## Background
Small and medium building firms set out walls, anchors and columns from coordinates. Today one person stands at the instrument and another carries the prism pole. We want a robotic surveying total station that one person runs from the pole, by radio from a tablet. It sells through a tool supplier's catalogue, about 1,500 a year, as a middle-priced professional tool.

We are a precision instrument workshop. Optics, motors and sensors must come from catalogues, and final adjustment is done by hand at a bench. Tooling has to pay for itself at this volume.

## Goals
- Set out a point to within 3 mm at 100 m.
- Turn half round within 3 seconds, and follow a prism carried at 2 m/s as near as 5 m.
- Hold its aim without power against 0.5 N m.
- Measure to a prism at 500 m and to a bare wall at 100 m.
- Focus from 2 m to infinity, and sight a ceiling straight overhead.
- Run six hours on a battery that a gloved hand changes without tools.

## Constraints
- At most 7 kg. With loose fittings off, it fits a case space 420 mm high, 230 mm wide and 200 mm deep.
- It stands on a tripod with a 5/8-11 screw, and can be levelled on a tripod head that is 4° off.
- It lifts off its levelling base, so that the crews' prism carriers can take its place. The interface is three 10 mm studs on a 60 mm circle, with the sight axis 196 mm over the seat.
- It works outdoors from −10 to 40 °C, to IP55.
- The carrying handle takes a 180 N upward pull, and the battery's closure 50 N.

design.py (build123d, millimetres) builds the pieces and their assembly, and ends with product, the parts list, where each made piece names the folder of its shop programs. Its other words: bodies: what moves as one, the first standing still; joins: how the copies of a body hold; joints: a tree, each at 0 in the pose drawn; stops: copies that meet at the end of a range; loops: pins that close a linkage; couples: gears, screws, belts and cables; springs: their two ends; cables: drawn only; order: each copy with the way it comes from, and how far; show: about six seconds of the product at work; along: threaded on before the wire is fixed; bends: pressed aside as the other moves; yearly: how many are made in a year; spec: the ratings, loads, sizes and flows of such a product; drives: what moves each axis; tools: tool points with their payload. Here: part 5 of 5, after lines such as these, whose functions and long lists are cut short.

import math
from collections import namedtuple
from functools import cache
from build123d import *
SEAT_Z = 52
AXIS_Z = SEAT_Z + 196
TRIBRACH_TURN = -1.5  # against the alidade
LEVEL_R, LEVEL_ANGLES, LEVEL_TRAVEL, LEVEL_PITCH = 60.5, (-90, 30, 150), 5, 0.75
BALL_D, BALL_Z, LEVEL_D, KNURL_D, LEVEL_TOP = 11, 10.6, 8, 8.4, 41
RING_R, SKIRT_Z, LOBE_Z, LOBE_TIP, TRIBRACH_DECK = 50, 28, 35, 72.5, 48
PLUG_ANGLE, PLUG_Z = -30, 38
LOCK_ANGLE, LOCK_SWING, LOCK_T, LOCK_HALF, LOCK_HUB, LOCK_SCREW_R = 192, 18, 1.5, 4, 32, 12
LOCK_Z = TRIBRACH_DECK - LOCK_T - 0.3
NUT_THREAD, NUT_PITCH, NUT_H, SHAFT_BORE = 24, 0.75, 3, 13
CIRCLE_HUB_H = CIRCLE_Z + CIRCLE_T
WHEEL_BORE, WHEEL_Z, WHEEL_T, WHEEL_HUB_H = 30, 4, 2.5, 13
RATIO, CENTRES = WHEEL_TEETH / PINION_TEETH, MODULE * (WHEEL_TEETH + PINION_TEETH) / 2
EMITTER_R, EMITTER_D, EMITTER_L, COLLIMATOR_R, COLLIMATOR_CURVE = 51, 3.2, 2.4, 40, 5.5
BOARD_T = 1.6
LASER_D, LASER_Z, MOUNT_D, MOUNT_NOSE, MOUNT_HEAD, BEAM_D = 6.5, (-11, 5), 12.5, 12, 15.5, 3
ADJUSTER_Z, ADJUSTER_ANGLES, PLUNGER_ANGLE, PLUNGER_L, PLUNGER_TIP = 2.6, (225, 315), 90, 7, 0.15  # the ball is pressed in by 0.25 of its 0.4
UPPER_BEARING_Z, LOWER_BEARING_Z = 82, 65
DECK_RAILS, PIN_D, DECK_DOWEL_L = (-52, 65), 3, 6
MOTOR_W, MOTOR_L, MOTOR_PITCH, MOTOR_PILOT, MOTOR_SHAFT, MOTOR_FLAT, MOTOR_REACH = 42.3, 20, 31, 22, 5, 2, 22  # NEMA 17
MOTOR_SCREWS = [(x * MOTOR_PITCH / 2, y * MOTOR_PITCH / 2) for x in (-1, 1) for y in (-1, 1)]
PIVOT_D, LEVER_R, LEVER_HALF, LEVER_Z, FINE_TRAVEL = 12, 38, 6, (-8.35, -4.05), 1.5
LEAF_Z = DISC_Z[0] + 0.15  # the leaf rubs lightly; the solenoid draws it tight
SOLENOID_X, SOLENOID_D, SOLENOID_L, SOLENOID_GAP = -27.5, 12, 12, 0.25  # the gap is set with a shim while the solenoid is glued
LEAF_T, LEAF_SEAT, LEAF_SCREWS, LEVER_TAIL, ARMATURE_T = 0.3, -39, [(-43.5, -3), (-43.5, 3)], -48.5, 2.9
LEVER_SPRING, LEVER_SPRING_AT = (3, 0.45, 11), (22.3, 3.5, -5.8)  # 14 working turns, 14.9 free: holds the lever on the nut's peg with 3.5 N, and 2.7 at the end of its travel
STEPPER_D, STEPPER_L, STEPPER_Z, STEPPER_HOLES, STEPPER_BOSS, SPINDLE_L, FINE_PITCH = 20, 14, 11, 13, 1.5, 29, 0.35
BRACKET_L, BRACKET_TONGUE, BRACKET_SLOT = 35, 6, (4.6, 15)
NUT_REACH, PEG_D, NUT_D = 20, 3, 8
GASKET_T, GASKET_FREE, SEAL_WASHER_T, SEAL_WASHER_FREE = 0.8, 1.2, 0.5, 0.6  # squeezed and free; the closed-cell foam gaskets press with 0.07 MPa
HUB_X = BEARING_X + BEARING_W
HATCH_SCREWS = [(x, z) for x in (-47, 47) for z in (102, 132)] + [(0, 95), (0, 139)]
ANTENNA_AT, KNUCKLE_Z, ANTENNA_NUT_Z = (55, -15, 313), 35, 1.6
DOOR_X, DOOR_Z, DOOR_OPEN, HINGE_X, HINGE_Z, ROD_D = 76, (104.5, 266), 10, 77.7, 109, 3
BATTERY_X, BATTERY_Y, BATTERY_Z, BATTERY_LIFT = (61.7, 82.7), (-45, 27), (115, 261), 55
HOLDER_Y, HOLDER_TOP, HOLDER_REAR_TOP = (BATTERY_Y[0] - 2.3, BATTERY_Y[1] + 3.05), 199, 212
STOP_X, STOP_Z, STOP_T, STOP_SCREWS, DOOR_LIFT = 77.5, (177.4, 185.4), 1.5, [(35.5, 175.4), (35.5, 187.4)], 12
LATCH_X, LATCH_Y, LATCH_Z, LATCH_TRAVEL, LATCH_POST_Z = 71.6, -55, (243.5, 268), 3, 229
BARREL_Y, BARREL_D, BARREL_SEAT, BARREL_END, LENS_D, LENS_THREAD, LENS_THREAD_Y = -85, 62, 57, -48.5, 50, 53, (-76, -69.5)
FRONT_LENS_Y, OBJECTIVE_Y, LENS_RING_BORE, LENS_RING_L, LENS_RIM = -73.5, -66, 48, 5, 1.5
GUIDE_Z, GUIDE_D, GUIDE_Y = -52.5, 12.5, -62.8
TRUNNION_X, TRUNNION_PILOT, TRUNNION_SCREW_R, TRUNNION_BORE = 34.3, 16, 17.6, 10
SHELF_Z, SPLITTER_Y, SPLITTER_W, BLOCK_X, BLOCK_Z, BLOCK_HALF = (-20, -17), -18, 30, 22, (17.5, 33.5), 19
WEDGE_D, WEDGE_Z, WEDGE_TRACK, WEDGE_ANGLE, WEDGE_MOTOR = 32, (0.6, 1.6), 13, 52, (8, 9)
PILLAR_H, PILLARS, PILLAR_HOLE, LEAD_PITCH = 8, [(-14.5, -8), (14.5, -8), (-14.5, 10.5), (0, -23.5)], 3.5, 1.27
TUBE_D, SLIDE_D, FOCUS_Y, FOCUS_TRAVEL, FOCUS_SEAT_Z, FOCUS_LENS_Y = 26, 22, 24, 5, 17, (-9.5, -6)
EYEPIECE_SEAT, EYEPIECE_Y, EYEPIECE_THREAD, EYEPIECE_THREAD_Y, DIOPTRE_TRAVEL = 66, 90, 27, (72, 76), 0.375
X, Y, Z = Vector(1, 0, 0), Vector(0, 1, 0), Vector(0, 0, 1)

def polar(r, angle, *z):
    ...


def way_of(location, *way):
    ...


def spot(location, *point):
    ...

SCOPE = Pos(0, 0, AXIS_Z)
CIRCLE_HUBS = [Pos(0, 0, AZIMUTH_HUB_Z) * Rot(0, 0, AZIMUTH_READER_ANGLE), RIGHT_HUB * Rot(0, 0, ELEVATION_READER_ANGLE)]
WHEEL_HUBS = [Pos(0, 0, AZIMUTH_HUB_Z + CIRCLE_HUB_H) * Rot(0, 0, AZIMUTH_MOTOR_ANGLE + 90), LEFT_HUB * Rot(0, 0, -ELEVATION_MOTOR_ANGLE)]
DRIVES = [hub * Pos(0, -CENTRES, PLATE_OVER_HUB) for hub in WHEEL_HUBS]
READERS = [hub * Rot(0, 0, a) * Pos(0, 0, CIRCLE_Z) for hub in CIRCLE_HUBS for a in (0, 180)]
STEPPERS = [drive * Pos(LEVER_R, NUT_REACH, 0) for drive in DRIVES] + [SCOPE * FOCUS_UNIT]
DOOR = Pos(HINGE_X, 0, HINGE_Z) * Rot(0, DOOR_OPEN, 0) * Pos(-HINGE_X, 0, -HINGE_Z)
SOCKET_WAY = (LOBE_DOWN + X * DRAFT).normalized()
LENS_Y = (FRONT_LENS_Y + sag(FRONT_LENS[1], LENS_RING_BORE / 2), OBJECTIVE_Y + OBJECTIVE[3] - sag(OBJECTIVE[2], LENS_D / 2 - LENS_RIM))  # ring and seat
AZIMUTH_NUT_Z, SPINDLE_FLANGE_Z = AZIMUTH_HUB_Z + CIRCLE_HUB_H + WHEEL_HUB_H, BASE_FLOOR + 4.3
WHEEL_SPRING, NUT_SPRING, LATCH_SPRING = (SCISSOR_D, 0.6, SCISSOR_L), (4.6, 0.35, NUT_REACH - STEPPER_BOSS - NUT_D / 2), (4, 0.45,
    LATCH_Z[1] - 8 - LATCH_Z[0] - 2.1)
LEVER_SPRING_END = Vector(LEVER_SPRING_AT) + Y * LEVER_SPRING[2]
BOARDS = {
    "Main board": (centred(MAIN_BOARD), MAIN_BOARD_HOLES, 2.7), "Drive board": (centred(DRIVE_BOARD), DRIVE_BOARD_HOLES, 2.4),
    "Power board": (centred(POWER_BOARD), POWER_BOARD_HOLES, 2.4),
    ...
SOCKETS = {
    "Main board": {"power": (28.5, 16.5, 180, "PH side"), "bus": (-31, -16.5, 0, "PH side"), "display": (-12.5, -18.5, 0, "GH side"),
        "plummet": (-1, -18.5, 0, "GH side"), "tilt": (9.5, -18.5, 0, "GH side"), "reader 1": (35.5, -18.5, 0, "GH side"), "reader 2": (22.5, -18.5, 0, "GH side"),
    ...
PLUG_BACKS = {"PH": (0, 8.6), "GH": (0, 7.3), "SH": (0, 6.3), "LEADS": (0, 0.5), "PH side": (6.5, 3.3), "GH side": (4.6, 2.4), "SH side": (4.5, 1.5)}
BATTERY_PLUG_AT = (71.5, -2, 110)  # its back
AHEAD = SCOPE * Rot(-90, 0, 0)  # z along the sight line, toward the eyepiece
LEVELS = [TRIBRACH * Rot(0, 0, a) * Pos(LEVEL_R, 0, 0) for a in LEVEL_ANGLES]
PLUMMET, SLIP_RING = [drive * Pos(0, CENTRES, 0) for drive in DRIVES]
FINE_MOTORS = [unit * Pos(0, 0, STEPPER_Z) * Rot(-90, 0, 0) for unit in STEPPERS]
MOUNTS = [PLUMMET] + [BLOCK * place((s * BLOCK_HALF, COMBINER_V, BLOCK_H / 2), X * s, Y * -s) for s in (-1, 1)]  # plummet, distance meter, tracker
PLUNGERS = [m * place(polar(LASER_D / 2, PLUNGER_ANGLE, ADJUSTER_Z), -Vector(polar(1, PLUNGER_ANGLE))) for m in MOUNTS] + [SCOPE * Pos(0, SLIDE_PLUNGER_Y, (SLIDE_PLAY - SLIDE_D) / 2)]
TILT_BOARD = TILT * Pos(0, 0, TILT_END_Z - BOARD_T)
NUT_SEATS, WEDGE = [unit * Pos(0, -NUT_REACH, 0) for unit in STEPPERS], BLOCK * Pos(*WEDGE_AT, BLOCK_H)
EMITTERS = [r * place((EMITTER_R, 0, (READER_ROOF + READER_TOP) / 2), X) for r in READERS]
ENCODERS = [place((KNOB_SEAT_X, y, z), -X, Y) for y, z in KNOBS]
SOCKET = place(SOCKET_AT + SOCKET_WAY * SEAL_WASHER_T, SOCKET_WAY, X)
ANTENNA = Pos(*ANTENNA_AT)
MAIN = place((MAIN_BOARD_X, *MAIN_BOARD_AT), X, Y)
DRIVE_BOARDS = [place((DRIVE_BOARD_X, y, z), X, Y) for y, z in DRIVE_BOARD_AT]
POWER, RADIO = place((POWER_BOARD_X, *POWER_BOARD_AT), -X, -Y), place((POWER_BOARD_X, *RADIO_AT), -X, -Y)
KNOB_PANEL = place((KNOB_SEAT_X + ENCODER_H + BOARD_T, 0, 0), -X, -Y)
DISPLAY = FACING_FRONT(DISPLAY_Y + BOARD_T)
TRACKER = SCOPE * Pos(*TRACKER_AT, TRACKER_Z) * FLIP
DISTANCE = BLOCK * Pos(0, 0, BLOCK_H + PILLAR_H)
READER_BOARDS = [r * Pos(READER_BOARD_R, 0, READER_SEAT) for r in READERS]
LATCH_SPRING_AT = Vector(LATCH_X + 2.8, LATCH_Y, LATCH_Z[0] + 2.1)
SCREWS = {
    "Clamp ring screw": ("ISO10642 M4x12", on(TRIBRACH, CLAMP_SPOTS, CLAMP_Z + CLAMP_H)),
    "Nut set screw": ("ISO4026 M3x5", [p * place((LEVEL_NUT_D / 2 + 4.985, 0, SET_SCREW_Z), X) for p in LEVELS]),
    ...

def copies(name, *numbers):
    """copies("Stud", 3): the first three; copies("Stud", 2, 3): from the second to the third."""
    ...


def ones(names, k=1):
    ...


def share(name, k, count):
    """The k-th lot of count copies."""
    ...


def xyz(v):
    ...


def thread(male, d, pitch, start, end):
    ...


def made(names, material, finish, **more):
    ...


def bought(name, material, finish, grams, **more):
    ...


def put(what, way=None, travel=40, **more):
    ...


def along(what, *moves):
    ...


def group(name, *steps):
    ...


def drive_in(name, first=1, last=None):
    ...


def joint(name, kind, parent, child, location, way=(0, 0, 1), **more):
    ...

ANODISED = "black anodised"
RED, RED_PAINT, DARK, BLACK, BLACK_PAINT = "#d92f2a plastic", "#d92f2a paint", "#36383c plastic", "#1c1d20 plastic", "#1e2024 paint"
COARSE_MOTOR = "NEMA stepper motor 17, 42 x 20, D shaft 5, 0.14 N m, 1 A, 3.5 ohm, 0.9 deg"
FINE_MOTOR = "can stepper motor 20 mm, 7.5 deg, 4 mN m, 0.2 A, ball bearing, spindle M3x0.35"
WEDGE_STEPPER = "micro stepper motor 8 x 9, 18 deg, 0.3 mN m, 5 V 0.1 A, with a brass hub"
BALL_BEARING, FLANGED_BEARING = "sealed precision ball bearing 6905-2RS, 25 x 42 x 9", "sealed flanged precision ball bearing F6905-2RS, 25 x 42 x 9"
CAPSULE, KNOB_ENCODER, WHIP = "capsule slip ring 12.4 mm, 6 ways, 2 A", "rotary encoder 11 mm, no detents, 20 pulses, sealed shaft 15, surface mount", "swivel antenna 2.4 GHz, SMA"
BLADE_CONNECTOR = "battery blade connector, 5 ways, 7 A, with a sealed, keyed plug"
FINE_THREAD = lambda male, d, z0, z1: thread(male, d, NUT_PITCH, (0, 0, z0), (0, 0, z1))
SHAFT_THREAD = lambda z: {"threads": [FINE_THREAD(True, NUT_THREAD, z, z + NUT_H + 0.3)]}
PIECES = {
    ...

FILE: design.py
    **made("Spindle", "stainless steel 420", "stainless steel", **SHAFT_THREAD(AZIMUTH_NUT_Z)),
    **made("Left trunnion", "stainless steel 420", "stainless steel", **SHAFT_THREAD(HUB_X + WHEEL_HUB_H - TRUNNION_X)),
    **made("Right trunnion", "stainless steel 420", "stainless steel", **SHAFT_THREAD(HUB_X + CIRCLE_HUB_H - TRUNNION_X)),
    **made("Preload nut", "brass C360", "brass", threads=[FINE_THREAD(False, NUT_THREAD, 0, NUT_H)]),
    **made("Barrel", "aluminium 6061-T6", ANODISED, threads=[FINE_THREAD(False, LENS_THREAD, *LENS_THREAD_Y)]),
    **made("Lens ring", "aluminium 6061-T6", ANODISED, threads=[FINE_THREAD(True, LENS_THREAD, LENS_Y[0] - LENS_RING_L, LENS_Y[0])]),
    **made("Focus tube", "brass C360", "blackened steel", threads=[FINE_THREAD(True, EYEPIECE_THREAD, *EYEPIECE_THREAD_Y)]),
    **made("Eyepiece", "aluminium 6061-T6", ANODISED, threads=[FINE_THREAD(False, EYEPIECE_THREAD, EYEPIECE_THREAD_Y[0], EYEPIECE_THREAD_Y[1] + 2)]),
    **made(", ".join(BOARDS), "FR4", "green"),
    **{name: {"bought": size, "material": "stainless steel A2"} for name, (size, _) in SCREWS.items()},
    "Tube seal": {"bought": "ORING 24.5x1"}, "Wheel pin": {"bought": "ISO2338 2x6"}, "Deck dowel": {"bought": f"ISO2338 {PIN_D}x{DECK_DOWEL_L}", "material": "stainless steel A2"},
    "Guide rod": {"bought": f"ISO2338 {PIN_D}x{BRACKET_L}"}, "Board washer": {"bought": "ISO7089 M2.5"},
    "Eyepiece seal": {"bought": "ORING 26x1", "material": "silicone"},  # 50 Shore and greased: 35 N mm turn the eyepiece
    # Shut, it draws the head down with 300 N; open, its 220 N still hold the lever by friction.
    "Lock friction ring": bought("wave spring 37.8 x 32.2 x 0.7, 4 waves, 2.5 free, 300 N at 1.6", "stainless spring steel 301", "stainless steel", 1.7, flexible=True),
    "Level stop washer": bought("wide stainless washer 3.2 x 9 x 0.8", "stainless steel 304", "stainless steel", 0.35),
    **dict.fromkeys(("Plate dowel", "Block dowel"), bought("hollow dowel 5 x 3.2 x 4, ground", "steel", "steel", 0.35)),
    "Board pillar": bought("hexagon stand-off M2.5 x 8, male and female", "brass", "nickel", 1.4,
        threads=[thread(True, 2.5, 0.45, (0, 0, -5), (0, 0, 0)), thread(False, 2.5, 0.45, (0, 0, PILLAR_H - 5), (0, 0, PILLAR_H))]),
    "Plunger": bought("ball plunger M3 x 7, slot, plastic ball, 1.5 to 3 N", "stainless steel 303", "stainless steel", 0.3,
        threads=[thread(True, 3, 0.5, (0, 0, -PLUNGER_L - PLUNGER_TIP), (0, 0, -PLUNGER_TIP))]),
    "Circlip": bought("shaft circlip DIN 471 30 x 1.5", "spring steel", "blackened steel", 3.3, flexible=True),
    "Vial": bought("circular level vial 20 x 8, 8 minutes per 2 mm", "glass", "#d5dae2 plastic", 5), "Dome plug": bought("domed hole plug 12", "PA6", BLACK, 1),
    "Bearing inner ring": bought(BALL_BEARING, "bearing steel", "steel", 14), "Bearing outer ring": bought(BALL_BEARING, "bearing steel", "steel", 28),
    "Locating inner ring": bought(FLANGED_BEARING, "bearing steel", "steel", 14), "Locating outer ring": bought(FLANGED_BEARING, "bearing steel", "steel", 31),
    "Code circle": bought("glass encoder disc 79 x 36 x 2, one coded track, absolute", "glass", "clear", 19),
    "Emitter": bought("infrared LED 3.2 mm with lens and leads, 20 mA", "epoxy", "clear", 0.1),
    "Coarse stator": bought(COARSE_MOTOR, "steel", "blackened steel", 126, threads=[thread(False, 3, 0.5, (u, v, 0), (u, v, 4.5)) for u, v in MOTOR_SCREWS]),
    "Coarse rotor": bought(COARSE_MOTOR, "steel", "steel", 3.8),
    "Fine stator": bought(FINE_MOTOR, "steel", "zinc steel", 22),
    "Fine rotor": bought(FINE_MOTOR, "steel", "stainless steel", 2.2, threads=[thread(True, 3, FINE_PITCH, (0, 0, -SPINDLE_L), (0, 0, -3))]),
    "Clamp solenoid": bought("bistable holding solenoid 12 x 12, 12 V 0.4 A pulse, 30 N", "steel", "zinc steel", 10),
    "Laser plummet": bought("laser module 6.5 x 16, 635 nm 1 mW, 3 V, in a brass tube", "brass", "brass", 3),
    "Tilt reticle": bought("chrome-on-glass reticle 12 x 0.5, slits in a V beside a clear window", "glass", "clear", 0.15),
    "Tilt lens": bought("singlet lens 6 mm, plano-convex, f 15 mm, coated", "glass", "clear", 0.15),
    "Oil cell": bought("sealed fused-silica cell 36 x 10, 33 x 7 inside, with a black lid and 3 mm of silicone oil", "glass", "clear", 12),
    "Slip ring stator": bought(CAPSULE, "plastic", BLACK, 9), "Slip ring rotor": bought(CAPSULE, "plastic", BLACK, 3),
    "Slip ring sleeve": bought("silicone sleeve 7.7 x 10.3 x 4", "silicone", "black rubber", 0.15),
    "Front lens": bought("front singlet of a three-lens f 100 objective, 50 mm, SK16, coated 400-900 nm", "glass", "#2a6f8f plastic", 33),
    "Objective": bought("cemented rear pair of a three-lens f 100 objective, 50 mm, SK16 and SF6, coated 400-900 nm", "glass", "#2a6f8f plastic", 97),
    "Focus lens": bought("negative achromat 16 mm, f -50", "glass", "clear", 2),
    "Erecting prism": bought("Schmidt-Pechan prism, edged to 16 mm, glass path 45", "glass", "clear", 8),
    "Reticle": bought("glass reticle 22 x 2", "glass", "clear", 2),
    "Eyepiece lens": bought("achromatic doublet 8 mm, f 16 mm, coated 400-700 nm", "glass", "clear", 0.5),
    "Beam splitter": bought("cross dichroic prism 30 mm", "glass", "clear", 68), "Laser combiner": bought("cross dichroic prism 6 mm", "glass", "clear", 0.5),
    "Fold prism": bought("right-angle mirror prism 5 mm, aluminised", "glass", "clear", 0.15),
    "Distance laser": bought("laser diode module 6.5 x 16, 660 nm 5 mW, with focusing lens and monitor diode, three leads, no driver", "brass", "brass", 3),
    "Tracker laser": bought("laser diode module 6.5 x 16, 850 nm class 1, collimated to a 3 mm beam, 3 V", "brass", "brass", 3),
    "Receiver": bought("avalanche photodiode receiver module 20 x 4.2 with mixer and bias supply, gain 3 to 100 by a control voltage", "aluminium", "nickel", 3),
    "Receiver spacer": bought("nylon washer 10.5 x 20 x 1.2", "PA6", BLACK, 0.3), "Condenser": bought("singlet lens 22 mm, plano-convex, f 35 mm, coated", "glass", "clear", 3.2),
    "Grey wedge": bought("circular variable neutral filter 32 x 3 x 1, density 0 to 4", "glass", "#55585e plastic", 2),
    "Wedge stator": bought(WEDGE_STEPPER, "steel", "zinc steel", 2.5), "Wedge rotor": bought(WEDGE_STEPPER, "brass", "brass", 0.3),
    "Reference receiver": bought("photodiode receiver with mixer, in a 5.5 mm can", "brass", "nickel", 0.4),
    "Tracker camera": bought("CMOS camera module with lens, 109 frames a second, 3.3 V", "aluminium", BLACK, 14),
    "Guide light": bought("red and green LED guide lamp 12.5 mm with lens, 60 mA", "acrylic", "#dfe3e6 plastic", 3),
    "Sight collimator": bought("glass collimator sight 6 x 27", "glass", "#dfe3e6 plastic", 2),
    "LCD": bought("graphic LCD 96 x 64, 42 x 31, lit and heated, 3.3 V", "glass", "#a9adb0 plastic", 8),
    "Display window": bought("cover glass 41 x 30 x 1", "glass", "clear", 3), "Breather": bought("push-in membrane vent 6 mm", "PA6", BLACK, 0.5),
    "Grommet": bought("slit lip grommet for a 3 mm cable and a 10 mm hole", "rubber EPDM", "black rubber", 0.4),
    "Plummet window": bought("cover glass 13 x 1.5", "glass", "clear", 0.5),
    **{f"{name} seal": bought(f"sealing washer {size}, {SEAL_WASHER_FREE} thick", "rubber EPDM", "black rubber", 0.03)
       for name, size in {"Encoder": "M7", "Socket": "M8", "Antenna": "1/4"}.items()},
    **{f"{name} screw seal": bought(f"nylon sealing washer {size}, {SEAL_WASHER_T} thick", "PA6", BLACK, 0.01) for name, size in {"Cover": "M3", "Hatch": "M2.5", "Hood": "M2"}.items()},
    "Encoder body": bought(KNOB_ENCODER, "zinc", "zinc steel", 4, threads=[FINE_THREAD(True, 7, 0.5, 5)]),
    "Encoder shaft": bought(KNOB_ENCODER, "aluminium", "aluminium", 1),
    "Encoder nut": bought("panel nut M7x0.75", "brass", "nickel", 0.8, threads=[FINE_THREAD(False, 7, 0, 2)]),
    "Radio": bought("radio modem module 2.4 GHz, frequency hopping, 5 V 0.2 A", "FR4", "nickel", 9),
    "Power socket": bought("sealed circular panel socket, 6 ways, 2 A each, two for each pole and two for USB", "brass", "nickel", 5,
        threads=[thread(True, 8, 0.5, (0, 0, -9), (0, 0, 0))]),
    "Socket nut": bought("panel nut M8x0.5", "brass", "nickel", 0.7, threads=[thread(False, 8, 0.5, (0, 0, 0), (0, 0, 2))]),
    "Battery contact": bought(BLADE_CONNECTOR, "PA6", BLACK, 3), "Battery plug": bought(BLADE_CONNECTOR, "PA6", BLACK, 0.5),
    "Battery": bought("lithium-ion battery pack 11.1 V 6.5 Ah with protection and thermistor", "plastic", "#63676d plastic", 350),
    "Antenna socket": bought("SMA bulkhead socket with coaxial lead", "brass", "nickel", 4,
        threads=[thread(True, 6.35, 0.706, (0, 0, z0), (0, 0, z1)) for z0, z1 in ((-7.5, 0), (ANTENNA_NUT_Z, 10))]),
    "Antenna foot": bought(WHIP, "plastic", BLACK, 9, threads=[thread(False, 6.35, 0.706, (0, 0, ANTENNA_NUT_Z), (0, 0, 10.5))]),
    "Antenna whip": bought(WHIP, "plastic", DARK, 11),
}
AXES = {1: "azimuth", 2: "elevation"}


def wheel_set(k):
    return ones("Wheel hub, Wheel pin, Circlip, Preload nut, Circle hub, Code circle", k) + share("Gear wheel", k, 2) + share("Wheel spring", k, 2)


def stepper_set(k):
    return ones("Stepper bracket, Guide rod, Fine stator, Nut spring", k) + share("Stepper screw", k, 2) + share("Bracket screw", k, 2)


def mount_set(k):
    return ones("Laser mount, Plunger", k) + share("Adjusting screw", k, 2)


BODIES = {
    "foot": ones("Foot plate, Clamp ring") + copies("Spring plate", 2) + copies("Clamp ring screw", 3),
    **{f"levelling screw {k}": ones("Levelling screw, Levelling knob, Level stop washer, Level stop screw", k) for k in (1, 2, 3)},
    "tribrach": ones("Tribrach body, Vial, Dome plug, Lock friction ring, Lock cover") + copies("Levelling nut", 3) + copies("Adjusting ring", 3) + copies("Nut set screw", 3)
    + copies("Nut cap", 3) + copies("Lock screw", 3),
    "lock": ones("Lock plate, Lock knob"),
    "base": ones("Base, Spindle, Inner spacer, Plummet window") + copies("Stud", 3) + copies("Spindle screw", 4) + copies("Bearing inner ring", 2) + wheel_set(1),
    "alidade": ones("Frame, Deck, Sleeve, Sleeve nut, Bearing spacer, Bearing retainer, Locating outer ring, Laser plummet, Tilt housing, Tilt image sensor, Tilt reticle, Tilt lens, Oil cell, Slip ring stator, Main board, Pod, Pod gasket, Key mat, Display board, LCD, LCD frame, Display window, "
                    "Rear cover, Rear gasket, Breather, Left cover, Left gasket, Knob board, Right cover, Right gasket, Door stop, Kick spring, Door gasket, Grommet, Power board, Radio, Power socket, Socket seal, Socket nut, Hinge rod, Latch spring, Latch cover, "
                    "Handle, Grip, Handle cap, Right handle end, Left handle end, Antenna socket, Antenna seal, Antenna foot")
    + [c for name, n in {"Bearing outer ring": 3, "Deck dowel": 2, "Reader board": 4, "Reader bracket": 4, "Emitter": 4, "Drive plate": 2, "Plate dowel": 4, "Lever spring": 2,
        "Coarse stator": 2, "Drive board": 2, "Encoder body": 3, "Encoder seal": 3, "Encoder nut": 3,
                         "Cover screw seal": 12, "Hatch screw seal": len(HATCH_SCREWS)}.items() for c in copies(name, n)]
    + [c for name in "Sleeve, Retainer, Reader, Motor, Plate, Tilt, Slip ring, Main board, Drive board, Power board, Display, Pod, Deck, Cover, Hatch, Stop, Latch, Handle, Grip".split(", ") for c in copies(f"{name} screw", len(SCREWS[f"{name} screw"][1]))]
    + stepper_set(1) + stepper_set(2) + mount_set(1),
    "telescope": ones("Telescope body, Left trunnion, Right trunnion, Locating inner ring, Slip ring rotor, Slip ring sleeve, Barrel, Objective, Lens spacer, Front lens, Lens ring, Focus tube, Tube seal, Eyepiece seal, Prism mount, Erecting prism, Reticle, Beam splitter, Distance block, "
                      "Distance laser, Tracker laser, Laser combiner, Fold prism, Condenser, Wedge stator, Receiver, Receiver spacer, Reference receiver, Distance board, Tracker camera, Tracker board, Top cover, Bottom cover, Guide light, Sight, Sight collimator")
    + ones("Bearing inner ring, Preload nut", 3) + copies("Hood gasket", 2) + copies("Hood screw seal", 8) + copies("Cover plug", 2) + wheel_set(2)
    + copies("Block dowel", 2) + copies("Board pillar", 4) + copies("Board washer", 4) + stepper_set(3) + mount_set(2) + mount_set(3) + ["Plunger-4"]
    + [c for name in "Trunnion, Optics set, Block, Camera, Telescope board, Hood, Sight".split(", ")
        for c in copies(f"{name} screw", len(SCREWS[f"{name} screw"][1]))],
    **{f"{a} rotor": ones("Coarse rotor, Pinion, Pinion set screw, Clamp disc", k) for k, a in AXES.items()},
    **{f"{a} lever": ones("Fine lever, Clamp solenoid, Leaf spring, Armature, Armature screw", k) + share("Leaf screw", k, 2) for k, a in AXES.items()},
    **{f"{a} spindle": ones("Fine rotor", k) for k, a in (AXES | {3: "focus"}).items()}, **{f"{a} nut": ones("Spindle nut, Guide tube", k) for k, a in AXES.items()},
    "eyepiece": ["Eyepiece-1", "Dioptre stop screw-1", *copies("Eyepiece lens", 2)], "focus slide": ["Focus slide-1", "Focus lens-1", "Spindle nut-3", "Guide tube-3"],
    "grey wedge": ones("Wedge rotor, Grey wedge"),
    **{f"knob {k}": ones("Encoder shaft, Side knob, Knob set screw", k) for k in (1, 2, 3)},
    "door": ones("Door, Battery holder, Battery contact, Battery plug, Contact seal, Battery pad"), "battery": ["Battery-1"], "latch": ["Latch-1"], "whip": ["Antenna whip-1"],
}


def fastened(how, *pairs):
    return [[*(c if c[-1].isdigit() else f"{c}-1" for c in pair.split(" + ")), how] for pair in pairs]


JOINS = [
    *fastened("press", *[f"Levelling knob-{k} + Levelling screw-{k}" for k in (1, 2, 3)],
            *[p for k in AXES for p in (f"Clamp disc-{k} + Pinion-{k}", f"Gear wheel-{2 * k - 1} + Wheel hub-{k}", f"Bearing inner ring-{k} + Spindle")],
            "Circle hub + Spindle", "Wheel hub + Spindle", "Circle hub-2 + Right trunnion", "Wheel hub-2 + Left trunnion",
            "Bearing inner ring-3 + Right trunnion", "Locating inner ring + Left trunnion", "Bearing outer ring-3 + Frame",
            "Locating outer ring + Frame", *[f"Wheel pin-{k} + Gear wheel-{2 * k}" for k in AXES], "Slip ring sleeve + Slip ring rotor", "Slip ring sleeve + Left trunnion",
            *[f"Deck dowel-{k} + Deck" for k in (1, 2)], *[p for k in (1, 2, 3) for p in (f"Guide rod-{k} + Stepper bracket-{k}", f"Guide tube-{k} + Spindle nut-{k}")]),
    *fastened("glue", *[f"Code circle-{k} + Circle hub-{k}" for k in AXES], *[f"Eyepiece lens-{k} + Eyepiece" for k in (1, 2)], "Vial + Tribrach body",
        "Lock knob + Lock plate", "Tilt image sensor + Tilt housing", "Tilt lens + Oil cell", "Objective + Barrel", "Barrel + Telescope body",
            "Oil cell + Tilt housing", "Tilt reticle + Tilt housing", "Front lens + Barrel", "Focus lens + Focus slide", "Erecting prism + Prism mount",
            "Prism mount + Focus tube", "Reticle + Focus tube", "Beam splitter + Telescope body", "Fold prism + Beam splitter",
            *[f"{name} + Distance block" for name in ("Laser mount-2", "Laser mount-3", "Laser combiner", "Condenser", "Wedge stator", "Reference receiver")],
            "Grey wedge + Wedge rotor", "Receiver + Receiver spacer", "Receiver spacer + Distance board", "LCD frame + Display window",
            *[f"{laser} + Laser mount-{k}" for k, laser in enumerate(("Laser plummet", "Distance laser", "Tracker laser"), 1)],
            *[f"Bearing outer ring-{k} + Sleeve" for k in (1, 2)],
            "Guide light + Bottom cover", "Sight collimator + Sight", "LCD + Display board", "Display window + Pod", "Battery contact + Battery holder",
            "Left handle end + Handle", "Right handle end + Handle", "Plummet window + Spindle", "Battery pad + Door", "Battery holder + Door",
            "Laser mount + Drive plate", "Left gasket + Left cover", "Right gasket + Right cover", "Door gasket + Right cover", "Contact seal + Battery contact",
            *[f"Clamp solenoid-{k} + Fine lever-{k}" for k in AXES],
            *[f"{name}-{k} + Reader bracket-{k}" for name in ("Emitter", "Reader board") for k in (1, 2, 3, 4)]),
    *fastened("glue", *[f"Reader board-{k} + {seat}" for k, seat in enumerate(("Deck", "Deck", "Frame", "Frame"), 1)]),  # bedded in epoxy on their metal posts
    *fastened("glue", "Deck + Frame"),  # a flange sealant that sets hard, on the screwed and dowelled lands
    *fastened("glue", "Hinge rod + Right cover"),  # a dab of epoxy in the thread keeps the rod from working out of its lug
    *fastened("solder", *[f"Encoder body-{k} + Knob board" for k in (1, 2, 3)], "Receiver + Distance board", "Reference receiver + Distance board"),
    *fastened("snap", "Dome plug + Tribrach body", "Handle cap + Handle", "Breather + Rear cover", "Grommet + Right cover",
        *[f"Cover plug-{k} + Top cover" for k in (1, 2)], *[f"Circlip-{k} + Wheel hub-{k}" for k in AXES]),
]
NUTS = [unit * Pos(0, -NUT_REACH, STEPPER_Z) for unit in STEPPERS]
JOINTS = [
    joint("level", "slide", "foot", "tribrach", Pos(0, 0, LOBE_Z), range=[-LEVEL_TRAVEL, LEVEL_TRAVEL]),
    *[joint(f"levelling screw {k}", "hinge", "foot", f"levelling screw {k}", p * Pos(0, 0, BALL_Z)) for k, p in enumerate(LEVELS, 1)],
    joint("lock", "hinge", "tribrach", "lock", Pos(0, 0, LOCK_Z + LOCK_T / 2), range=[0, LOCK_SWING], holds_by=["Lock friction ring-1", "Lock plate-1"]),
    joint("lift", "slide", "tribrach", "base", Pos(0, 0, SEAT_Z), range=[0, 12], comes_out=True, after={"lock": LOCK_SWING}),
    joint("azimuth", "hinge", "base", "alidade", Pos(0, 0, UPPER_BEARING_Z)), joint("elevation", "hinge", "alidade", "telescope", SCOPE, (1, 0, 0)),
    # Fine drives and focus find their zero against the ends of their slots.
    *[j for (k, a), d, m, n in zip(AXES.items(), DRIVES, FINE_MOTORS, NUTS) for j in (
        joint(f"{a} rotor", "hinge", "alidade", f"{a} rotor", d),
        joint(f"{a} fine", "slide", "alidade", f"{a} nut", n, (0, 1, 0), range=[-FINE_TRAVEL, FINE_TRAVEL]),
        joint(f"{a} spindle", "hinge", "alidade", f"{a} spindle", m),
        joint(f"{a} lever", "hinge", "alidade", f"{a} lever", d * Pos(0, 0, -6), range=[-2.3, 2.3]))],
    joint("focus", "slide", "telescope", "focus slide", SCOPE * Pos(0, FOCUS_Y, 0), (0, 1, 0), range=[-FOCUS_TRAVEL, FOCUS_TRAVEL]),
    joint("focus spindle", "hinge", "telescope", "focus spindle", FINE_MOTORS[2]), joint("grey wedge", "hinge", "telescope", "grey wedge", WEDGE),
    joint("dioptre", "screw", "telescope", "eyepiece", AHEAD * Pos(0, 0, EYEPIECE_THREAD_Y[0] + 2), range=[-180, 180], pitch=NUT_PITCH,
        holds_by=["Eyepiece seal-1", "Eyepiece-1"]),
    *[joint(f"knob {k}", "hinge", "alidade", f"knob {k}", e) for k, e in enumerate(ENCODERS, 1)],
    joint("door", "hinge", "alidade", "door", Pos(HINGE_X, 0, HINGE_Z), (0, 1, 0), range=[-DOOR_OPEN, 0],
        after={"battery": -BATTERY_LIFT, "latch": LATCH_TRAVEL}, holds_by="hand"),
    joint("battery", "slide", "door", "battery", DOOR * Pos(sum(BATTERY_X) / 2, sum(BATTERY_Y) / 2, HOLDER_TOP - 10), range=[-BATTERY_LIFT, 45], comes_out=True,
        holds_by=["Battery pad-1", "Battery-1"]),
    joint("latch", "slide", "alidade", "latch", Pos(LATCH_X + 1.3, LATCH_Y, LATCH_POST_Z), range=[0, LATCH_TRAVEL]),
    joint("antenna", "hinge", "alidade", "whip", ANTENNA * Pos(0, 0, KNUCKLE_Z), (1, 0, 0), range=[0, 90], holds_by=["Antenna foot-1", "Antenna whip-1"]),
]
COUPLES = [
    *[{"follows": f"levelling screw {k}", "drive": "level", "ratio": -360 / LEVEL_PITCH, "between": [f"Levelling screw-{k}", f"Levelling nut-{k}"]}
        for k in (1, 2, 3)],
    *[{"follows": f"{a} rotor", "drive": a, "ratio": RATIO, "between": [f"Pinion-{k}", f"Gear wheel-{2 * k - 1}"]} for k, a in AXES.items()],
    *[{"follows": f"{a} spindle", "drive": j, "ratio": -360 / FINE_PITCH, "between": [f"Fine rotor-{k}", f"Spindle nut-{k}"]}
        for k, a, j in ((1, "azimuth", "azimuth fine"), (2, "elevation", "elevation fine"), (3, "focus", "focus"))],
]


def stepper_steps(k):
    up, back = way_of(STEPPERS[k - 1], 0, 0, 1), way_of(STEPPERS[k - 1], 0, 1, 0)
    return [group(f"stepper {k}", put(f"Stepper bracket-{k}"), group(f"nut {k}", put(f"Spindle nut-{k}"), put(f"Guide tube-{k}", back)), put(f"@nut {k}", up),
        put(f"Guide rod-{k}", -back), put(f"Nut spring-{k}", back), put(ones("Fine stator, Fine rotor", k), back), drive_in("Stepper screw", 2 * k - 1, 2 * k)),
            put(f"@stepper {k}", up, 50), drive_in("Bracket screw", 2 * k - 1, 2 * k)]


def drive_steps(k):
    up = way_of(DRIVES[k - 1], 0, 0, 1)
    return [group(f"drive {k}", put(f"Drive plate-{k}"), put(ones("Coarse stator, Coarse rotor", k), up), drive_in("Motor screw", 4 * k - 3, 4 * k),
                  put(f"Lever spring-{k}", way_of(DRIVES[k - 1], 0, -1, 0)),
                  group(f"lever {k}", put(f"Fine lever-{k}"), put(f"Clamp solenoid-{k}", up)), put(f"@lever {k}", -up),
                  group(f"pinion {k}", put(f"Pinion-{k}"), put(f"Clamp disc-{k}", up)), put(f"@pinion {k}", -up), drive_in("Pinion set screw", k, k),
                  group(f"leaf {k}", put(f"Leaf spring-{k}"), put(f"Armature-{k}", up), drive_in("Armature screw", k, k)), put(f"@leaf {k}", -up),
                  drive_in("Leaf screw", 2 * k - 1, 2 * k), *stepper_steps(k)),
            put(share("Plate dowel", k, 2), up), put(f"@drive {k}", up, 60), drive_in("Plate screw", 3 * k - 2, 3 * k)]


def mount_steps(k, laser):
    back = way_of(MOUNTS[k - 1], 0, 0, 1)
    return [group(f"laser {k}", put(f"Laser mount-{k}"), put(f"{laser}-1", back), put(f"Plunger-{k}", way_of(PLUNGERS[k - 1], 0, 0, -1)),
        *[drive_in("Adjusting screw", n, n) for n in (2 * k - 1, 2 * k)]), put(f"@laser {k}", back)]


def wheel_steps(k):
    up = way_of(WHEEL_HUBS[k - 1], 0, 0, 1)
    return [group(f"wheel {k}", put(f"Wheel hub-{k}"), put(f"Gear wheel-{2 * k - 1}", up), put(share("Wheel spring", k, 2), up), put(f"Gear wheel-{2 * k}", up),
        put(f"Circlip-{k}", up), put(f"Wheel pin-{k}", up)), put(f"@wheel {k}", up), put(f"Preload nut-{k}", up)]


def circle_steps(k):
    up = way_of(CIRCLE_HUBS[k - 1], 0, 0, 1)
    return [put(share("Reader board", k, 2), up), drive_in("Reader screw", 4 * k - 3, 4 * k), put(f"Circle hub-{k}", up), put(f"Code circle-{k}", up),
        put(share("Reader bracket", k, 2), up), put(share("Emitter", k, 2), up)]


DOOR_UP, DOOR_OUT = way_of(DOOR, 0, 0, 1), way_of(DOOR, 1, 0, 0)
TELESCOPE_STEPS = [
    put("Telescope body-1"),
    group("barrel", put("Barrel-1"), put("Objective-1", -Y), put("Lens spacer-1", -Y), put("Front lens-1", -Y), put("Lens ring-1", -Y)), put("@barrel", -Y),
    group("focus tube", put("Focus tube-1"), put("Tube seal-1", -Y, 60), put("Eyepiece seal-1", Y),
        group("focus slide", put("Focus slide-1"), put("Focus lens-1", -Y)), put("@focus slide", -Y, 50),
        group("prism", put("Prism mount-1"), put("Erecting prism-1", Y)), put("@prism", Y), put("Reticle-1", Y),
        group("eyepiece", put("Eyepiece-1"), put("Eyepiece lens-1", -Y), put("Eyepiece lens-2", -Y)), put("@eyepiece", Y), drive_in("Dioptre stop screw")),
    put("@focus tube", Y, 80), put("Plunger-4", -Z), drive_in("Optics set screw"), *stepper_steps(3),
    group("beam splitter", put("Beam splitter-1"), put("Fold prism-1", -Y)), put("@beam splitter", Z, 60),
    group("distance meter", put("Distance block-1"), put(ones("Laser combiner, Condenser"), -Z), put("Reference receiver-1", Z), put(ones("Wedge stator, Wedge rotor"), Z),
        *mount_steps(2, "Distance laser"), *mount_steps(3, "Tracker laser")),
    put(copies("Block dowel", 2), Z), put("@distance meter", Z), drive_in("Block screw"), put(copies("Board pillar", 4), Z), put("Grey wedge-1", Z),
    group("receiver", put("Distance board-1"), put("Receiver spacer-1", -Z), put("Receiver-1", -Z)), put("@receiver", Z), put(copies("Board washer", 4), Z),
    drive_in("Telescope board screw", 1, 4),
    put("Tracker camera-1", -Z), drive_in("Camera screw"), put("Tracker board-1", -Z), drive_in("Telescope board screw", 5, 8),
    put("Hood gasket-2", -Z), put("Bottom cover-1", -Z), put(copies("Hood screw seal", 5, 8), -Z), drive_in("Hood screw", 5, 8), put("Guide light-1", -Y)]
ALIDADE_STEPS = [
    put("Frame-1"), put("Pod gasket-1", -Y),
    group("pod", put("Pod-1"), put("Display window-1", Y), put("LCD frame-1", Y), put("Key mat-1", Y), group("display", put("Display board-1"), put("LCD-1", -Y)),
        put("@display", Y), drive_in("Display screw")), put("@pod", -Y), drive_in("Pod screw"),
    group("tilt sensor", put("Tilt housing-1"), group("oil cell", put("Oil cell-1"), put("Tilt lens-1", -Z)), put("@oil cell", Z), put("Tilt reticle-1", -Z),
        put("Tilt image sensor-1", -Z)), put("@tilt sensor", -Z, 70), drive_in("Tilt screw"),
    group("telescope", *TELESCOPE_STEPS), put("@telescope", Z, 150),
    put("Left trunnion-1", -X), drive_in("Trunnion screw", 1, 4), put("Right trunnion-1", X), drive_in("Trunnion screw", 5, 8),
    put(ones("Locating outer ring, Locating inner ring"), -X), put("Bearing retainer-1", -X), drive_in("Retainer screw"),
    put(ones("Bearing outer ring, Bearing inner ring", 3), X),
    *circle_steps(2), put("Preload nut-3", X), put("Main board-1", X), drive_in("Main board screw"), *wheel_steps(2), *drive_steps(2),
    # The slip ring's plug passes the plate and the trunnion, and goes into the distance board before the telescope is closed.
    group("slip ring", put(ones("Slip ring stator, Slip ring rotor")), put("Slip ring sleeve-1", X)), put("@slip ring", -X), drive_in("Slip ring screw"),
    group("top cover", put("Top cover-1"), put(copies("Cover plug", 2), Z), put("Sight-1", Z), drive_in("Sight screw"), put("Sight collimator-1", -Y)),
    put("Hood gasket-1", Z, 60), put("@top cover", Z, 60), put(copies("Hood screw seal", 4), Z), drive_in("Hood screw", 1, 4)]
# Bearings and hubs are pressed on while the base still stands on the press's table.
HEAD_STEPS = [
    put("Base-1"), put("Spindle-1", Z), drive_in("Spindle screw"), put("Plummet window-1", -Z), put(copies("Stud", 3), -Z),
    group("deck", put("Sleeve-1"), put(ones("Bearing outer ring, Bearing inner ring", 2), -Z), put(ones("Bearing spacer, Inner spacer"), -Z),
        put(ones("Bearing outer ring, Bearing inner ring"), -Z), put("Sleeve nut-1", -Z), put("Deck-1", Z), drive_in("Sleeve screw"), put(copies("Deck dowel", 2), Z)),
    put("@deck", Z, 60), *circle_steps(1), *wheel_steps(1), *drive_steps(1), *mount_steps(1, "Laser plummet"),
    group("alidade", *ALIDADE_STEPS), put("@alidade", Z, 80), drive_in("Deck screw")]
ORDER = [
    put("Foot plate-1"), put(copies("Levelling screw", 3), Z), put("Spring plate-1", Z), put("Spring plate-2", Z), put("Clamp ring-1", Z),
    drive_in("Clamp ring screw"), put(copies("Levelling knob", 3), Z),
    *[step for k in (1, 2, 3) for step in (group(f"collet {k}", put(f"Levelling nut-{k}"), put(f"Adjusting ring-{k}", -Z)), put(f"@collet {k}", Z))],
    put(copies("Level stop washer", 3), Z), drive_in("Level stop screw"),
    group("tribrach", put("Tribrach body-1"), put("Vial-1", Z), put("Dome plug-1", polar(1, PLUG_ANGLE + TRIBRACH_TURN, 0)),
          group("head", *HEAD_STEPS), put("@head", Z),
          put("Lock friction ring-1", -Z), put("Lock plate-1", -Z, turn={"at": [0, 0, LOCK_Z], "axis": [0, 0, 1], "angle": LOCK_SWING}),
          put("Lock cover-1", -Z), drive_in("Lock screw"),
          put("Lock knob-1", polar(1, LOCK_ANGLE + TRIBRACH_TURN, 0))),
    put("@tribrach", Z), *[step for k, p in enumerate(LEVELS, 1) for step in (along(f"Nut cap-{k}", Z * 5.5, way_of(p, 45, 0, 0)), drive_in("Nut set screw", k, k))],
    put("Rear gasket-1", Y), put("Rear cover-1", Y), put(copies("Hatch screw seal", len(HATCH_SCREWS)), Y),
    drive_in("Hatch screw"), put("Breather-1", Y),
    group("left cover", put("Left cover-1"), put("Left gasket-1", X),
        group("knob board", put("Knob board-1"), *[put(ones("Encoder body, Encoder shaft", k), -X) for k in (1, 2, 3)]),
        put("@knob board", X), put(copies("Encoder seal", 3), -X), put(copies("Encoder nut", 3), -X),
          *[step for k in (1, 3, 2) for step in (put(f"Side knob-{k}", -X), drive_in("Knob set screw", k, k))], put(copies("Drive board", 2), X),
          drive_in("Drive board screw")),
    put("@left cover", -X), put(copies("Cover screw seal", 7, 12), -X), drive_in("Cover screw", 7, 12), put("Antenna seal-1", Z), put("Antenna socket-1", Z),
    group("right cover", put("Right cover-1"), put("Right gasket-1", -X), put("Door gasket-1", X), put("Socket seal-1", SOCKET_WAY), put("Power socket-1", SOCKET_WAY),
        along("Socket nut-1", SOCKET_WAY * -8, X * -40), put(ones("Power board, Radio"), -X), drive_in("Power board screw"),
          group("latch", put("Latch-1"), put("Latch spring-1", -X)), put("@latch", X), put("Latch cover-1", X), drive_in("Latch screw"),
          put("Door stop-1", X), put("Kick spring-1", X), drive_in("Stop screw"), put("Grommet-1", -X)),
    put("@right cover", X), put(copies("Cover screw seal", 6), X), drive_in("Cover screw", 1, 6),
    # The battery's lead hangs out of the grommet, and is plugged under the holder before the door is hung.
    group("door", put("Door-1"), put("Battery pad-1", -DOOR_OUT),
        group("holder", put("Battery holder-1"), put(ones("Battery contact, Battery plug"), DOOR_OUT), put("Contact seal-1", DOOR_UP)), put("@holder", -DOOR_OUT)),
    along("@door", Z * DOOR_LIFT, DOOR_OUT * 45), put("Hinge rod-1", Y, 135),
    group("handle", put("Handle-1"), along("Grip-1", Z * -3, Y * -40), drive_in("Grip screw")), put("@handle", Z), put(copies("Handle screw", 4), Z, 65),
    put("Handle cap-1", Z), put("Right handle end-1", X), put("Left handle end-1", -X),
    put(ones("Antenna foot, Antenna whip"), Z), put("Battery-1", DOOR_UP, 60),
]


def outlet(location, at, way=Z):
    """Where a lead leaves a part: the point and the way out."""
    return spot(location, *at), way_of(location, *Vector(way)).normalized()

def plug(board, location, name, back=False, aside=0):
    """Where the wires leave the plug in a board's socket."""
    u, v, angle, kind = SOCKETS[board][name]
    (reach, height), mouth = PLUG_BACKS[kind], Vector(polar(1, angle - 90))
    at = Vector(u, v) + Vector(polar(aside, angle)) + mouth * reach
    return outlet(location, at - Z * height, -Z) if back else outlet(location, at + Z * (BOARD_T + height), mouth if reach else Z)


def lead(d, start, end, *way, on="alidade", first=None):
    points = [start[0], *map(Vector, way), end[0]]
    ways = [start[1], *[((b - a).normalized() + (c - b).normalized()).normalized() for a, b, c in zip(points, points[1:], points[2:])], -end[1]]
    return {"d": d, "finish": "black rubber", "through": [[first if first and k == 0 else on, xyz(p), xyz(w)] for k, (p, w) in enumerate(zip(points, ways))]}


AZIMUTH_BOARD, ELEVATION_BOARD = DRIVE_BOARDS
COARSE_OUTLETS = [outlet(drive, (-MOTOR_W / 2, 0, MOTOR_L - 3.6), -X) for drive in DRIVES]
FINE_OUTLETS = [outlet(motor, (-STEPPER_D / 2, 0, STEPPER_L - 4), -X) for motor in FINE_MOTORS]
CLAMP_OUTLETS = [outlet(drive, (SOLENOID_X - 2, 0, LEAF_Z + ARMATURE_T + SOLENOID_GAP + SOLENOID_L), (-1, 0, 1)) for drive in DRIVES]
EMITTER_WAY = [(56.4, -1.8, 3.2), (55.9, -5.1, 2.1), (52.1, -6.1, 1.6), (46.2, -2.1, 2), (42.8, -0.9, 0.9)]

# Rails. VM: 11.1 V from the battery or 12 V from the socket, 3.7 A when both axes slew, each through a 5 A fuse and two diodes, switched by the power key's
#   transistor (power board), all of which carry it without a break; every plug carries it on two 2 A contacts. 5 V, 1 A: TPS54302 on the power board, for main board, radio and telescope.
#   3.3 V, 0.3 A: a regulator on the main, each drive and the tracker board.
# Drives, on VM; the main board commands drive and tracker boards over the RS-485 pair of the bus cable, which reaches the tracker board by way of slip ring and
#   distance board. Coarse steppers: DRV8825 on their drive board, socket "coarse". The processor sets their current: 1 A a phase to slew, 0.35 A (0.2 N m at
#   the axis) to follow a prism, and none while the clamp holds. Tracking takes 0.9 W for both and 7 W for all else, so that the 72 Wh last 9 hours.
#   Fine steppers, 0.2 A: DRV8848, socket "fine". Clamp solenoids (the brakes), 0.4 A pulses: DRV8871, socket "clamp".
#   Focus stepper, 5 V 0.2 A, and the grey wedge's stepper, 5 V 0.1 A: a DRV8848 each on the tracker board, sockets "focus" and "wedge".
#   On the main, drive and tracker boards an SM712 guards the RS-485 pair at each socket that carries it.
# Sensors. Four circle readers and the tilt sensor, whose lamps flash together, and the plummet: main board. Knob encoders: elevation drive board, socket "knobs".
#   Camera and guide light: tracker board. Both lasers, receiver and reference receiver: distance board. Battery thermistor: main board, by way of the power board.
# It has no fan and no stop button: the power key takes VM from all drives.
# Each lead between the frame and a side cover has a loop, so that it is plugged while the cover stands 70 off its seat.
CABLES = [
    lead(3, outlet(DOOR, BATTERY_PLUG_AT, -Y), plug("Power board", POWER, "battery"), (69.5, -10.5, 110.5), (63, -15.5, 110), (52, -15, 110), (42, -8, 111),
        (39, 15, 116), (41.5, 38, 123), (49, 47, 134), first="door"),  # battery and its thermistor
    lead(3, outlet(SOCKET, (0, 0, -9), -Z), plug("Power board", POWER, "socket"), (74.5, 53, 90), (66.5, 54.5, 102.5), (57.5, 59, 116), (47, 56.5, 133.5),
        (50, 51, 143)),  # mains adapter and USB
    lead(3, plug("Power board", POWER, "main"), plug("Main board", MAIN, "power"), (45, 55, 202.5), (57, 67.5, 224), (66.5, 70.5, 249), (49, 59, 260),
        (43, 47.5, 239), (47.5, 44.5, 216.5), (49, 36, 198)),  # rails, power key, USB
    lead(2.5, plug("Main board", MAIN, "bus"), plug("Drive board", AZIMUTH_BOARD, "in"), (47, -27, 129), (31, -38, 120.5), (5, -45.5, 117.5),
        (-20, -48.5, 106.5), (-43.5, -50.5, 102), (-61, -54.5, 109), (-72.5, -41.5, 130), (-58.5, -57, 159.5), (-42.5, -42, 136), (-58.5, -46, 113),
        (-67, -23, 105.5)),  # rails and bus, across the floor
    lead(2.5, plug("Drive board", AZIMUTH_BOARD, "out"), plug("Drive board", ELEVATION_BOARD, "in"), (-66.5, -15, 157.5), (-64.5, 5, 151), (-72, 22, 142),
        (-72, 51.5, 132), (-64.5, 48, 113.5), (-66, 36, 106.5)),  # rails and bus
    lead(2, plug("Drive board", ELEVATION_BOARD, "out"), outlet(SLIP_RING, (0, 0, 2)), (-65, 34.5, 159.5), (-56, 46, 164), (-60, 58, 175), (-75.5, 59, 190.5),
        (-79, 56, 225), (-80.5, 35, 250), (-81.5, 9.5, 250)),  # to the slip ring
    lead(2, outlet(SLIP_RING, (0, 0, -26), -Z), plug("Distance board", DISTANCE, "bus"), (-32.5, 0, 249), (-24.5, 0.5, 256), (-25, -2, 275), (-25, -10, 294),
        (-22, -18.5, 303), (-17, -27, 306.5), (-17, -34.5, 304), on="telescope"),  # from the slip ring, through the trunnion
    lead(2, plug("Drive board", AZIMUTH_BOARD, "coarse"), COARSE_OUTLETS[0], (-64.5, -37, 149.5), (-58, -33.5, 171.5), (-49, -19.5, 171.5),
        (-50.5, -0.5, 152.5), (-51, 29, 152), (-47, 38, 146), (-44.5, 37, 138)),  # azimuth motor
    lead(2, plug("Drive board", ELEVATION_BOARD, "coarse"), COARSE_OUTLETS[1], (-61.5, 15.5, 157.5), (-54.5, 19.5, 163), (-50.5, 38, 170.5),
        (-66, 48.5, 175.5), (-80.5, 53.5, 190), (-82.5, 52, 206), (-84, 44.5, 210.5)),  # elevation motor
    lead(1.5, plug("Drive board", AZIMUTH_BOARD, "fine"), FINE_OUTLETS[0], (-67.5, 1, 152.5), (-59.5, -6.5, 174.5), (-43, -10, 170.5), (-52.5, -7, 142.5),
        (-26.5, -6, 142), (-20.5, -12, 134.5), (-22, -18.5, 129.5)),  # azimuth fine motor
    lead(1.5, plug("Drive board", ELEVATION_BOARD, "fine"), FINE_OUTLETS[1], (-68, 50, 151.5), (-58, 40, 153), (-62, 22, 164), (-72, -5, 168), (-76, -30, 176),
        (-78, -47, 198), (-79, -42, 228), (-79, -21, 237), (-79, -15, 228.5), (-79, -16, 223.5)),  # elevation fine motor
    lead(1.2, CLAMP_OUTLETS[0], plug("Drive board", AZIMUTH_BOARD, "clamp"), (-41, 43.5, 130), (-35.5, 43.5, 141.5), (-44, 27.5, 143.5), (-42.5, 11, 151.5),
        (-52, 7.5, 169), (-61.5, 6, 151), (-69, 1.5, 141), first="azimuth lever"),  # azimuth clamp
    lead(1.2, CLAMP_OUTLETS[1], plug("Drive board", ELEVATION_BOARD, "clamp"), (-78.5, 51.5, 212), (-76, 59, 200.5), (-71, 61.5, 181.5), (-49.5, 59.5, 171),
        (-45.5, 58, 150.5), (-65, 52.5, 139.5), first="elevation lever"),  # elevation clamp
    lead(1.5, plug("Drive board", ELEVATION_BOARD, "knobs", aside=1.5), plug("Knob board", KNOB_PANEL, "drive", True, -1.5), (-70.5, 54, 122),
        (-70.5, 63, 138), (-80, 62, 172), (-82, 58, 205), (-80, 44, 232), (-75.5, 25.5, 237), (-78, 17.5, 232.5)),  # knobs, signals
    lead(1, plug("Drive board", ELEVATION_BOARD, "knobs", aside=-3.5), plug("Knob board", KNOB_PANEL, "drive", True, 3.5), (-69.5, 54, 117.5), (-69, 63, 140),
        (-78.5, 65.5, 172), (-81, 60.5, 208), (-78.5, 45.5, 236), (-76.5, 22, 241.5), (-78, 12, 233)),  # knobs, supply
    lead(1.5, plug("Main board", MAIN, "display", aside=1.5), plug("Display board", DISPLAY, "main", True, -1.5), (46, -7.5, 133), (32, -22, 127),
        (10, -35.5, 120), (-13, -46, 112), (-18.5, -54, 110)),  # display, signals and keys
    lead(1, plug("Main board", MAIN, "display", aside=-3.5), plug("Display board", DISPLAY, "main", True, 3.5), (46, -12, 133.5), (32, -26.5, 127.5),
        (13.5, -40.5, 119.5), (-7, -48.5, 110), (-14, -53, 109.5)),  # display, supply
    lead(1.5, plug("Main board", MAIN, "reader 1"), plug("Reader board", READER_BOARDS[0], "main"), (49, 41, 130), (53, 40, 110), (52, 37, 100),
        (48, 33.5, 95)),  # azimuth reader
    lead(1.5, plug("Main board", MAIN, "reader 2"), plug("Reader board", READER_BOARDS[1], "main"), (50.5, 26, 131), (51.5, 12, 122), (44, -5, 119), (26, -17, 120),
        (5, -29, 122), (-14, -42.5, 115.5), (-30, -47, 101.5), (-46, -45, 96), (-48, -36.5, 94)),  # opposite azimuth reader
    lead(1.5, plug("Main board", MAIN, "reader 3"), plug("Reader board", READER_BOARDS[3], "main"), (49, -28, 196), (49, -28, 198.5)),  # elevation reader
    lead(1.5, plug("Main board", MAIN, "reader 4"), plug("Reader board", READER_BOARDS[2], "main"), (48, -1.5, 194.5), (46, 20, 198), (52, 42, 210),
        (52, 51, 240), (51.5, 50.5, 281), (49.5, 40, 294.5), (49.5, 31.5, 297)),  # opposite elevation reader
    lead(1.5, plug("Main board", MAIN, "tilt"), plug("Tilt image sensor", TILT_BOARD, "main"), (47.5, 17.5, 130), (46.5, 28, 118.5), (43.5, 45, 113.5),
        (36, 55.5, 112.5), (27, 54, 112.5)),  # tilt sensor
    lead(1, plug("Main board", MAIN, "plummet"), outlet(PLUMMET, (0, 1.5, LASER_Z[1] + 0.6), Y), (48, 3, 132), (41, -3, 124.5), (22, -4.5, 123.5),
        (9, -2, 124)),  # laser plummet
    lead(1.5, plug("Main board", MAIN, "radio"), outlet(RADIO, (0, -8, 5)), (49, 18, 193.5), (52.5, 33, 201), (59.5, 40.5, 218), (60, 38.5, 255),
        (60, 47.5, 272), (60, 58, 258), (56.5, 54.5, 238.5), (59.5, 50, 232)),  # radio
    lead(1.2, outlet(RADIO, (0, 8, 5)), outlet(ANTENNA, (0, 0, -7.5), -Z), (58, 47, 249.5), (58.5, 39.5, 268), (62, 25, 274), (62, 0, 271), (62.5, -30.5, 271),
        (60, -40, 283.5), (56.5, -27.5, 291.5), (55, -17, 298)),  # coaxial lead
    lead(2, plug("Tracker board", TRACKER, "distance"), plug("Distance board", DISTANCE, "tracker"), (3.5, -0.5, 206), (14, -5, 204), (22, -8.5, 215),
        (22.5, -8.5, 230), (23, -5, 250), (26, -3, 272), (26, 0, 291), (20, 3, 303.5), (8, 3.5, 306.5), (2, 3.5, 303.5), on="telescope"),  # rails, bus, echo and reference
    lead(0.5, plug("Tracker board", TRACKER, "camera"), outlet(SCOPE, (0, SPLITTER_Y + 10, SHELF_Z[0] - 10), Y), (0, 6.5, 210), (0, 0.5, 207), (0, -3, 214.5),
        (0, -5, 217), on="telescope"),  # camera, flat
    lead(1.5, plug("Tracker board", TRACKER, "focus"), FINE_OUTLETS[2], (-22.5, 10.5, 207), (-22, -2.5, 207), (-22, -9.5, 219.5), (-22, -7.5, 231.5),
        (-22, 5.5, 241), (-22.5, 30, 256), (-21.5, 48, 271.5), (-15.5, 53, 275), on="telescope"),  # focus motor
    lead(1.5, plug("Tracker board", TRACKER, "guide"), outlet(SCOPE, (0, GUIDE_Y + 15, GUIDE_Z), Y), (21.5, 10.5, 205), (16, -10, 198.5), (5, -31.5, 196),
        (1, -41, 195.5), on="telescope"),  # guide light
    lead(1, plug("Tracker board", TRACKER, "wedge"), outlet(WEDGE, (0, WEDGE_MOTOR[0] / 2, 3 - WEDGE_MOTOR[1]), Y), (15.5, 9.5, 209), (17.5, 0, 210), (19, -6.5, 219),
        (19, -7, 231), (18.5, -1, 252), (17, 4.5, 269), (12.5, 4.5, 275), (8.5, 0.5, 275.5), on="telescope"),  # grey wedge's motor
    lead(0.8, outlet(MOUNTS[1], (0, 0, LASER_Z[1])), plug("Distance board", DISTANCE, "red laser"), (-29.5, -37, 276.5), (-28.5, -40, 288), (-24, -42, 297),
        (-16.5, -43.5, 302.5), (-10.5, -43.5, 301.5), on="telescope"),  # distance laser
    lead(0.8, outlet(MOUNTS[2], (0, 0, LASER_Z[1])), plug("Distance board", DISTANCE, "infrared laser"), (29.5, -37, 276.5), (28.5, -40, 288),
        (24, -42, 297), (16.5, -43.5, 302.5), (10.5, -43.5, 301.5), on="telescope"),  # tracker laser
    *[lead(0.7, outlet(emitter, (0, 0, EMITTER_L)), plug("Reader board", board, "emitter"), *[spot(reader, *p) for p in EMITTER_WAY])
        for reader, emitter, board in zip(READERS, EMITTERS, READER_BOARDS)],  # the readers' emitters
]

product = {
    "name": "Robotic total station", "yearly": 1500, "pieces": PIECES, "bodies": BODIES, "joins": JOINS, "joints": JOINTS, "couples": COUPLES,
    "loops": [{"between": [f"{a} lever", f"{a} nut"], "type": "slot", "at": xyz(spot(d, LEVER_R, 0, -6)), "axis": xyz(way_of(d, 0, 0, 1)),
        "along": xyz(way_of(d, 1, 0, 0))} for a, d in zip(AXES.values(), DRIVES)],
    "stops": [{"joint": "door", "at": 0, "between": ["Battery holder-1", "Door stop-1"]},
        {"joint": "dioptre", "at": -180, "between": ["Eyepiece-1", "Focus tube-1"]}, {"joint": "dioptre", "at": 180, "between": ["Dioptre stop screw-1", "Focus tube-1"]},
        {"joint": "level", "at": LEVEL_TRAVEL, "between": ["Levelling nut-1", "Level stop washer-1"]},
        {"joint": "battery", "at": -BATTERY_LIFT, "between": ["Battery-1", "Battery holder-1"]},
              *[{"joint": "latch", "at": at, "between": ["Latch-1", "Right cover-1"]} for at in (0, LATCH_TRAVEL)],
              *[{"joint": "lock", "at": at, "between": ["Lock plate-1", "Tribrach body-1"]} for at in (0, LOCK_SWING)]],
    "bends": [["Kick spring-1", "Door-1"]],
    "springs": [{"copy": "Latch spring-1", "from": ["latch", xyz(LATCH_SPRING_AT)], "to": ["alidade", xyz(LATCH_SPRING_AT + Z * LATCH_SPRING[2])]},
                *[{"copy": f"Lever spring-{k}", "from": [f"{a} lever", xyz(spot(d, *LEVER_SPRING_AT))], "to": ["alidade", xyz(spot(d, *LEVER_SPRING_END))]}
                  for (k, a), d in zip(AXES.items(), DRIVES)],
                *[{"copy": f"Nut spring-{k}", "from": [nut, xyz(spot(m, 0, 0, NUT_D / 2 - NUT_REACH))], "to": [seat, xyz(spot(m, 0, 0, -STEPPER_BOSS))]}
                  for k, m, nut, seat in zip((1, 2, 3), FINE_MOTORS, ("azimuth nut", "elevation nut", "focus slide"), ("alidade", "alidade", "telescope"))]],
    "drives": [*[{"joint": a, "by": ones("Coarse stator, Coarse rotor", k), "rated": 0.58, "peak": 0.83, "speed": 90, "brake": True} for k, a in AXES.items()],
               *[{"joint": j, "by": ones("Fine stator, Fine rotor", k), "rated": 9, "peak": 13, "speed": 3}
                   for k, j in enumerate(("azimuth fine", "elevation fine", "focus"), 1)],
               {"joint": "grey wedge", "by": ones("Wedge stator, Wedge rotor"), "rated": 0.0002, "peak": 0.0003, "speed": 1800}],
    "tools": [{"on": "Barrel-1", "at": [0, BARREL_Y, AXIS_Z], "payload_kg": 0}],
    "cables": CABLES, "order": ORDER,
    "show": [{"move": {"battery": -BATTERY_LIFT, "latch": LATCH_TRAVEL}, "seconds": 0.7}, {"move": {"door": -DOOR_OPEN}, "seconds": 0.5},
        {"move": {"latch": 0}, "seconds": 0.2},
             {"move": {"azimuth": 70, "elevation": -30}, "seconds": 1}, {"move": {"azimuth fine": 1, "elevation fine": -1, "focus": 4}, "seconds": 0.5},
             {"light": True, "seconds": 0.1}, {"move": {"grey wedge": 200}, "seconds": 0.2},
             {"move": {"azimuth": 250, "elevation": -150, "focus": -3}, "seconds": 2}, {"move": {"azimuth": 360, "elevation": 0}, "seconds": 1.7}],
    "spec": {"grams": 6000, "volts": 11.1, "watts": 8, "ip": 55, "run_hours": 6, "mates": [["Foot plate-1", "5/8-11"]],
             "loads": [{"on": "Handle-1", "newtons": 180, "way": [0, 0, 1]}, {"joint": "door", "newtons": 50}]},
}
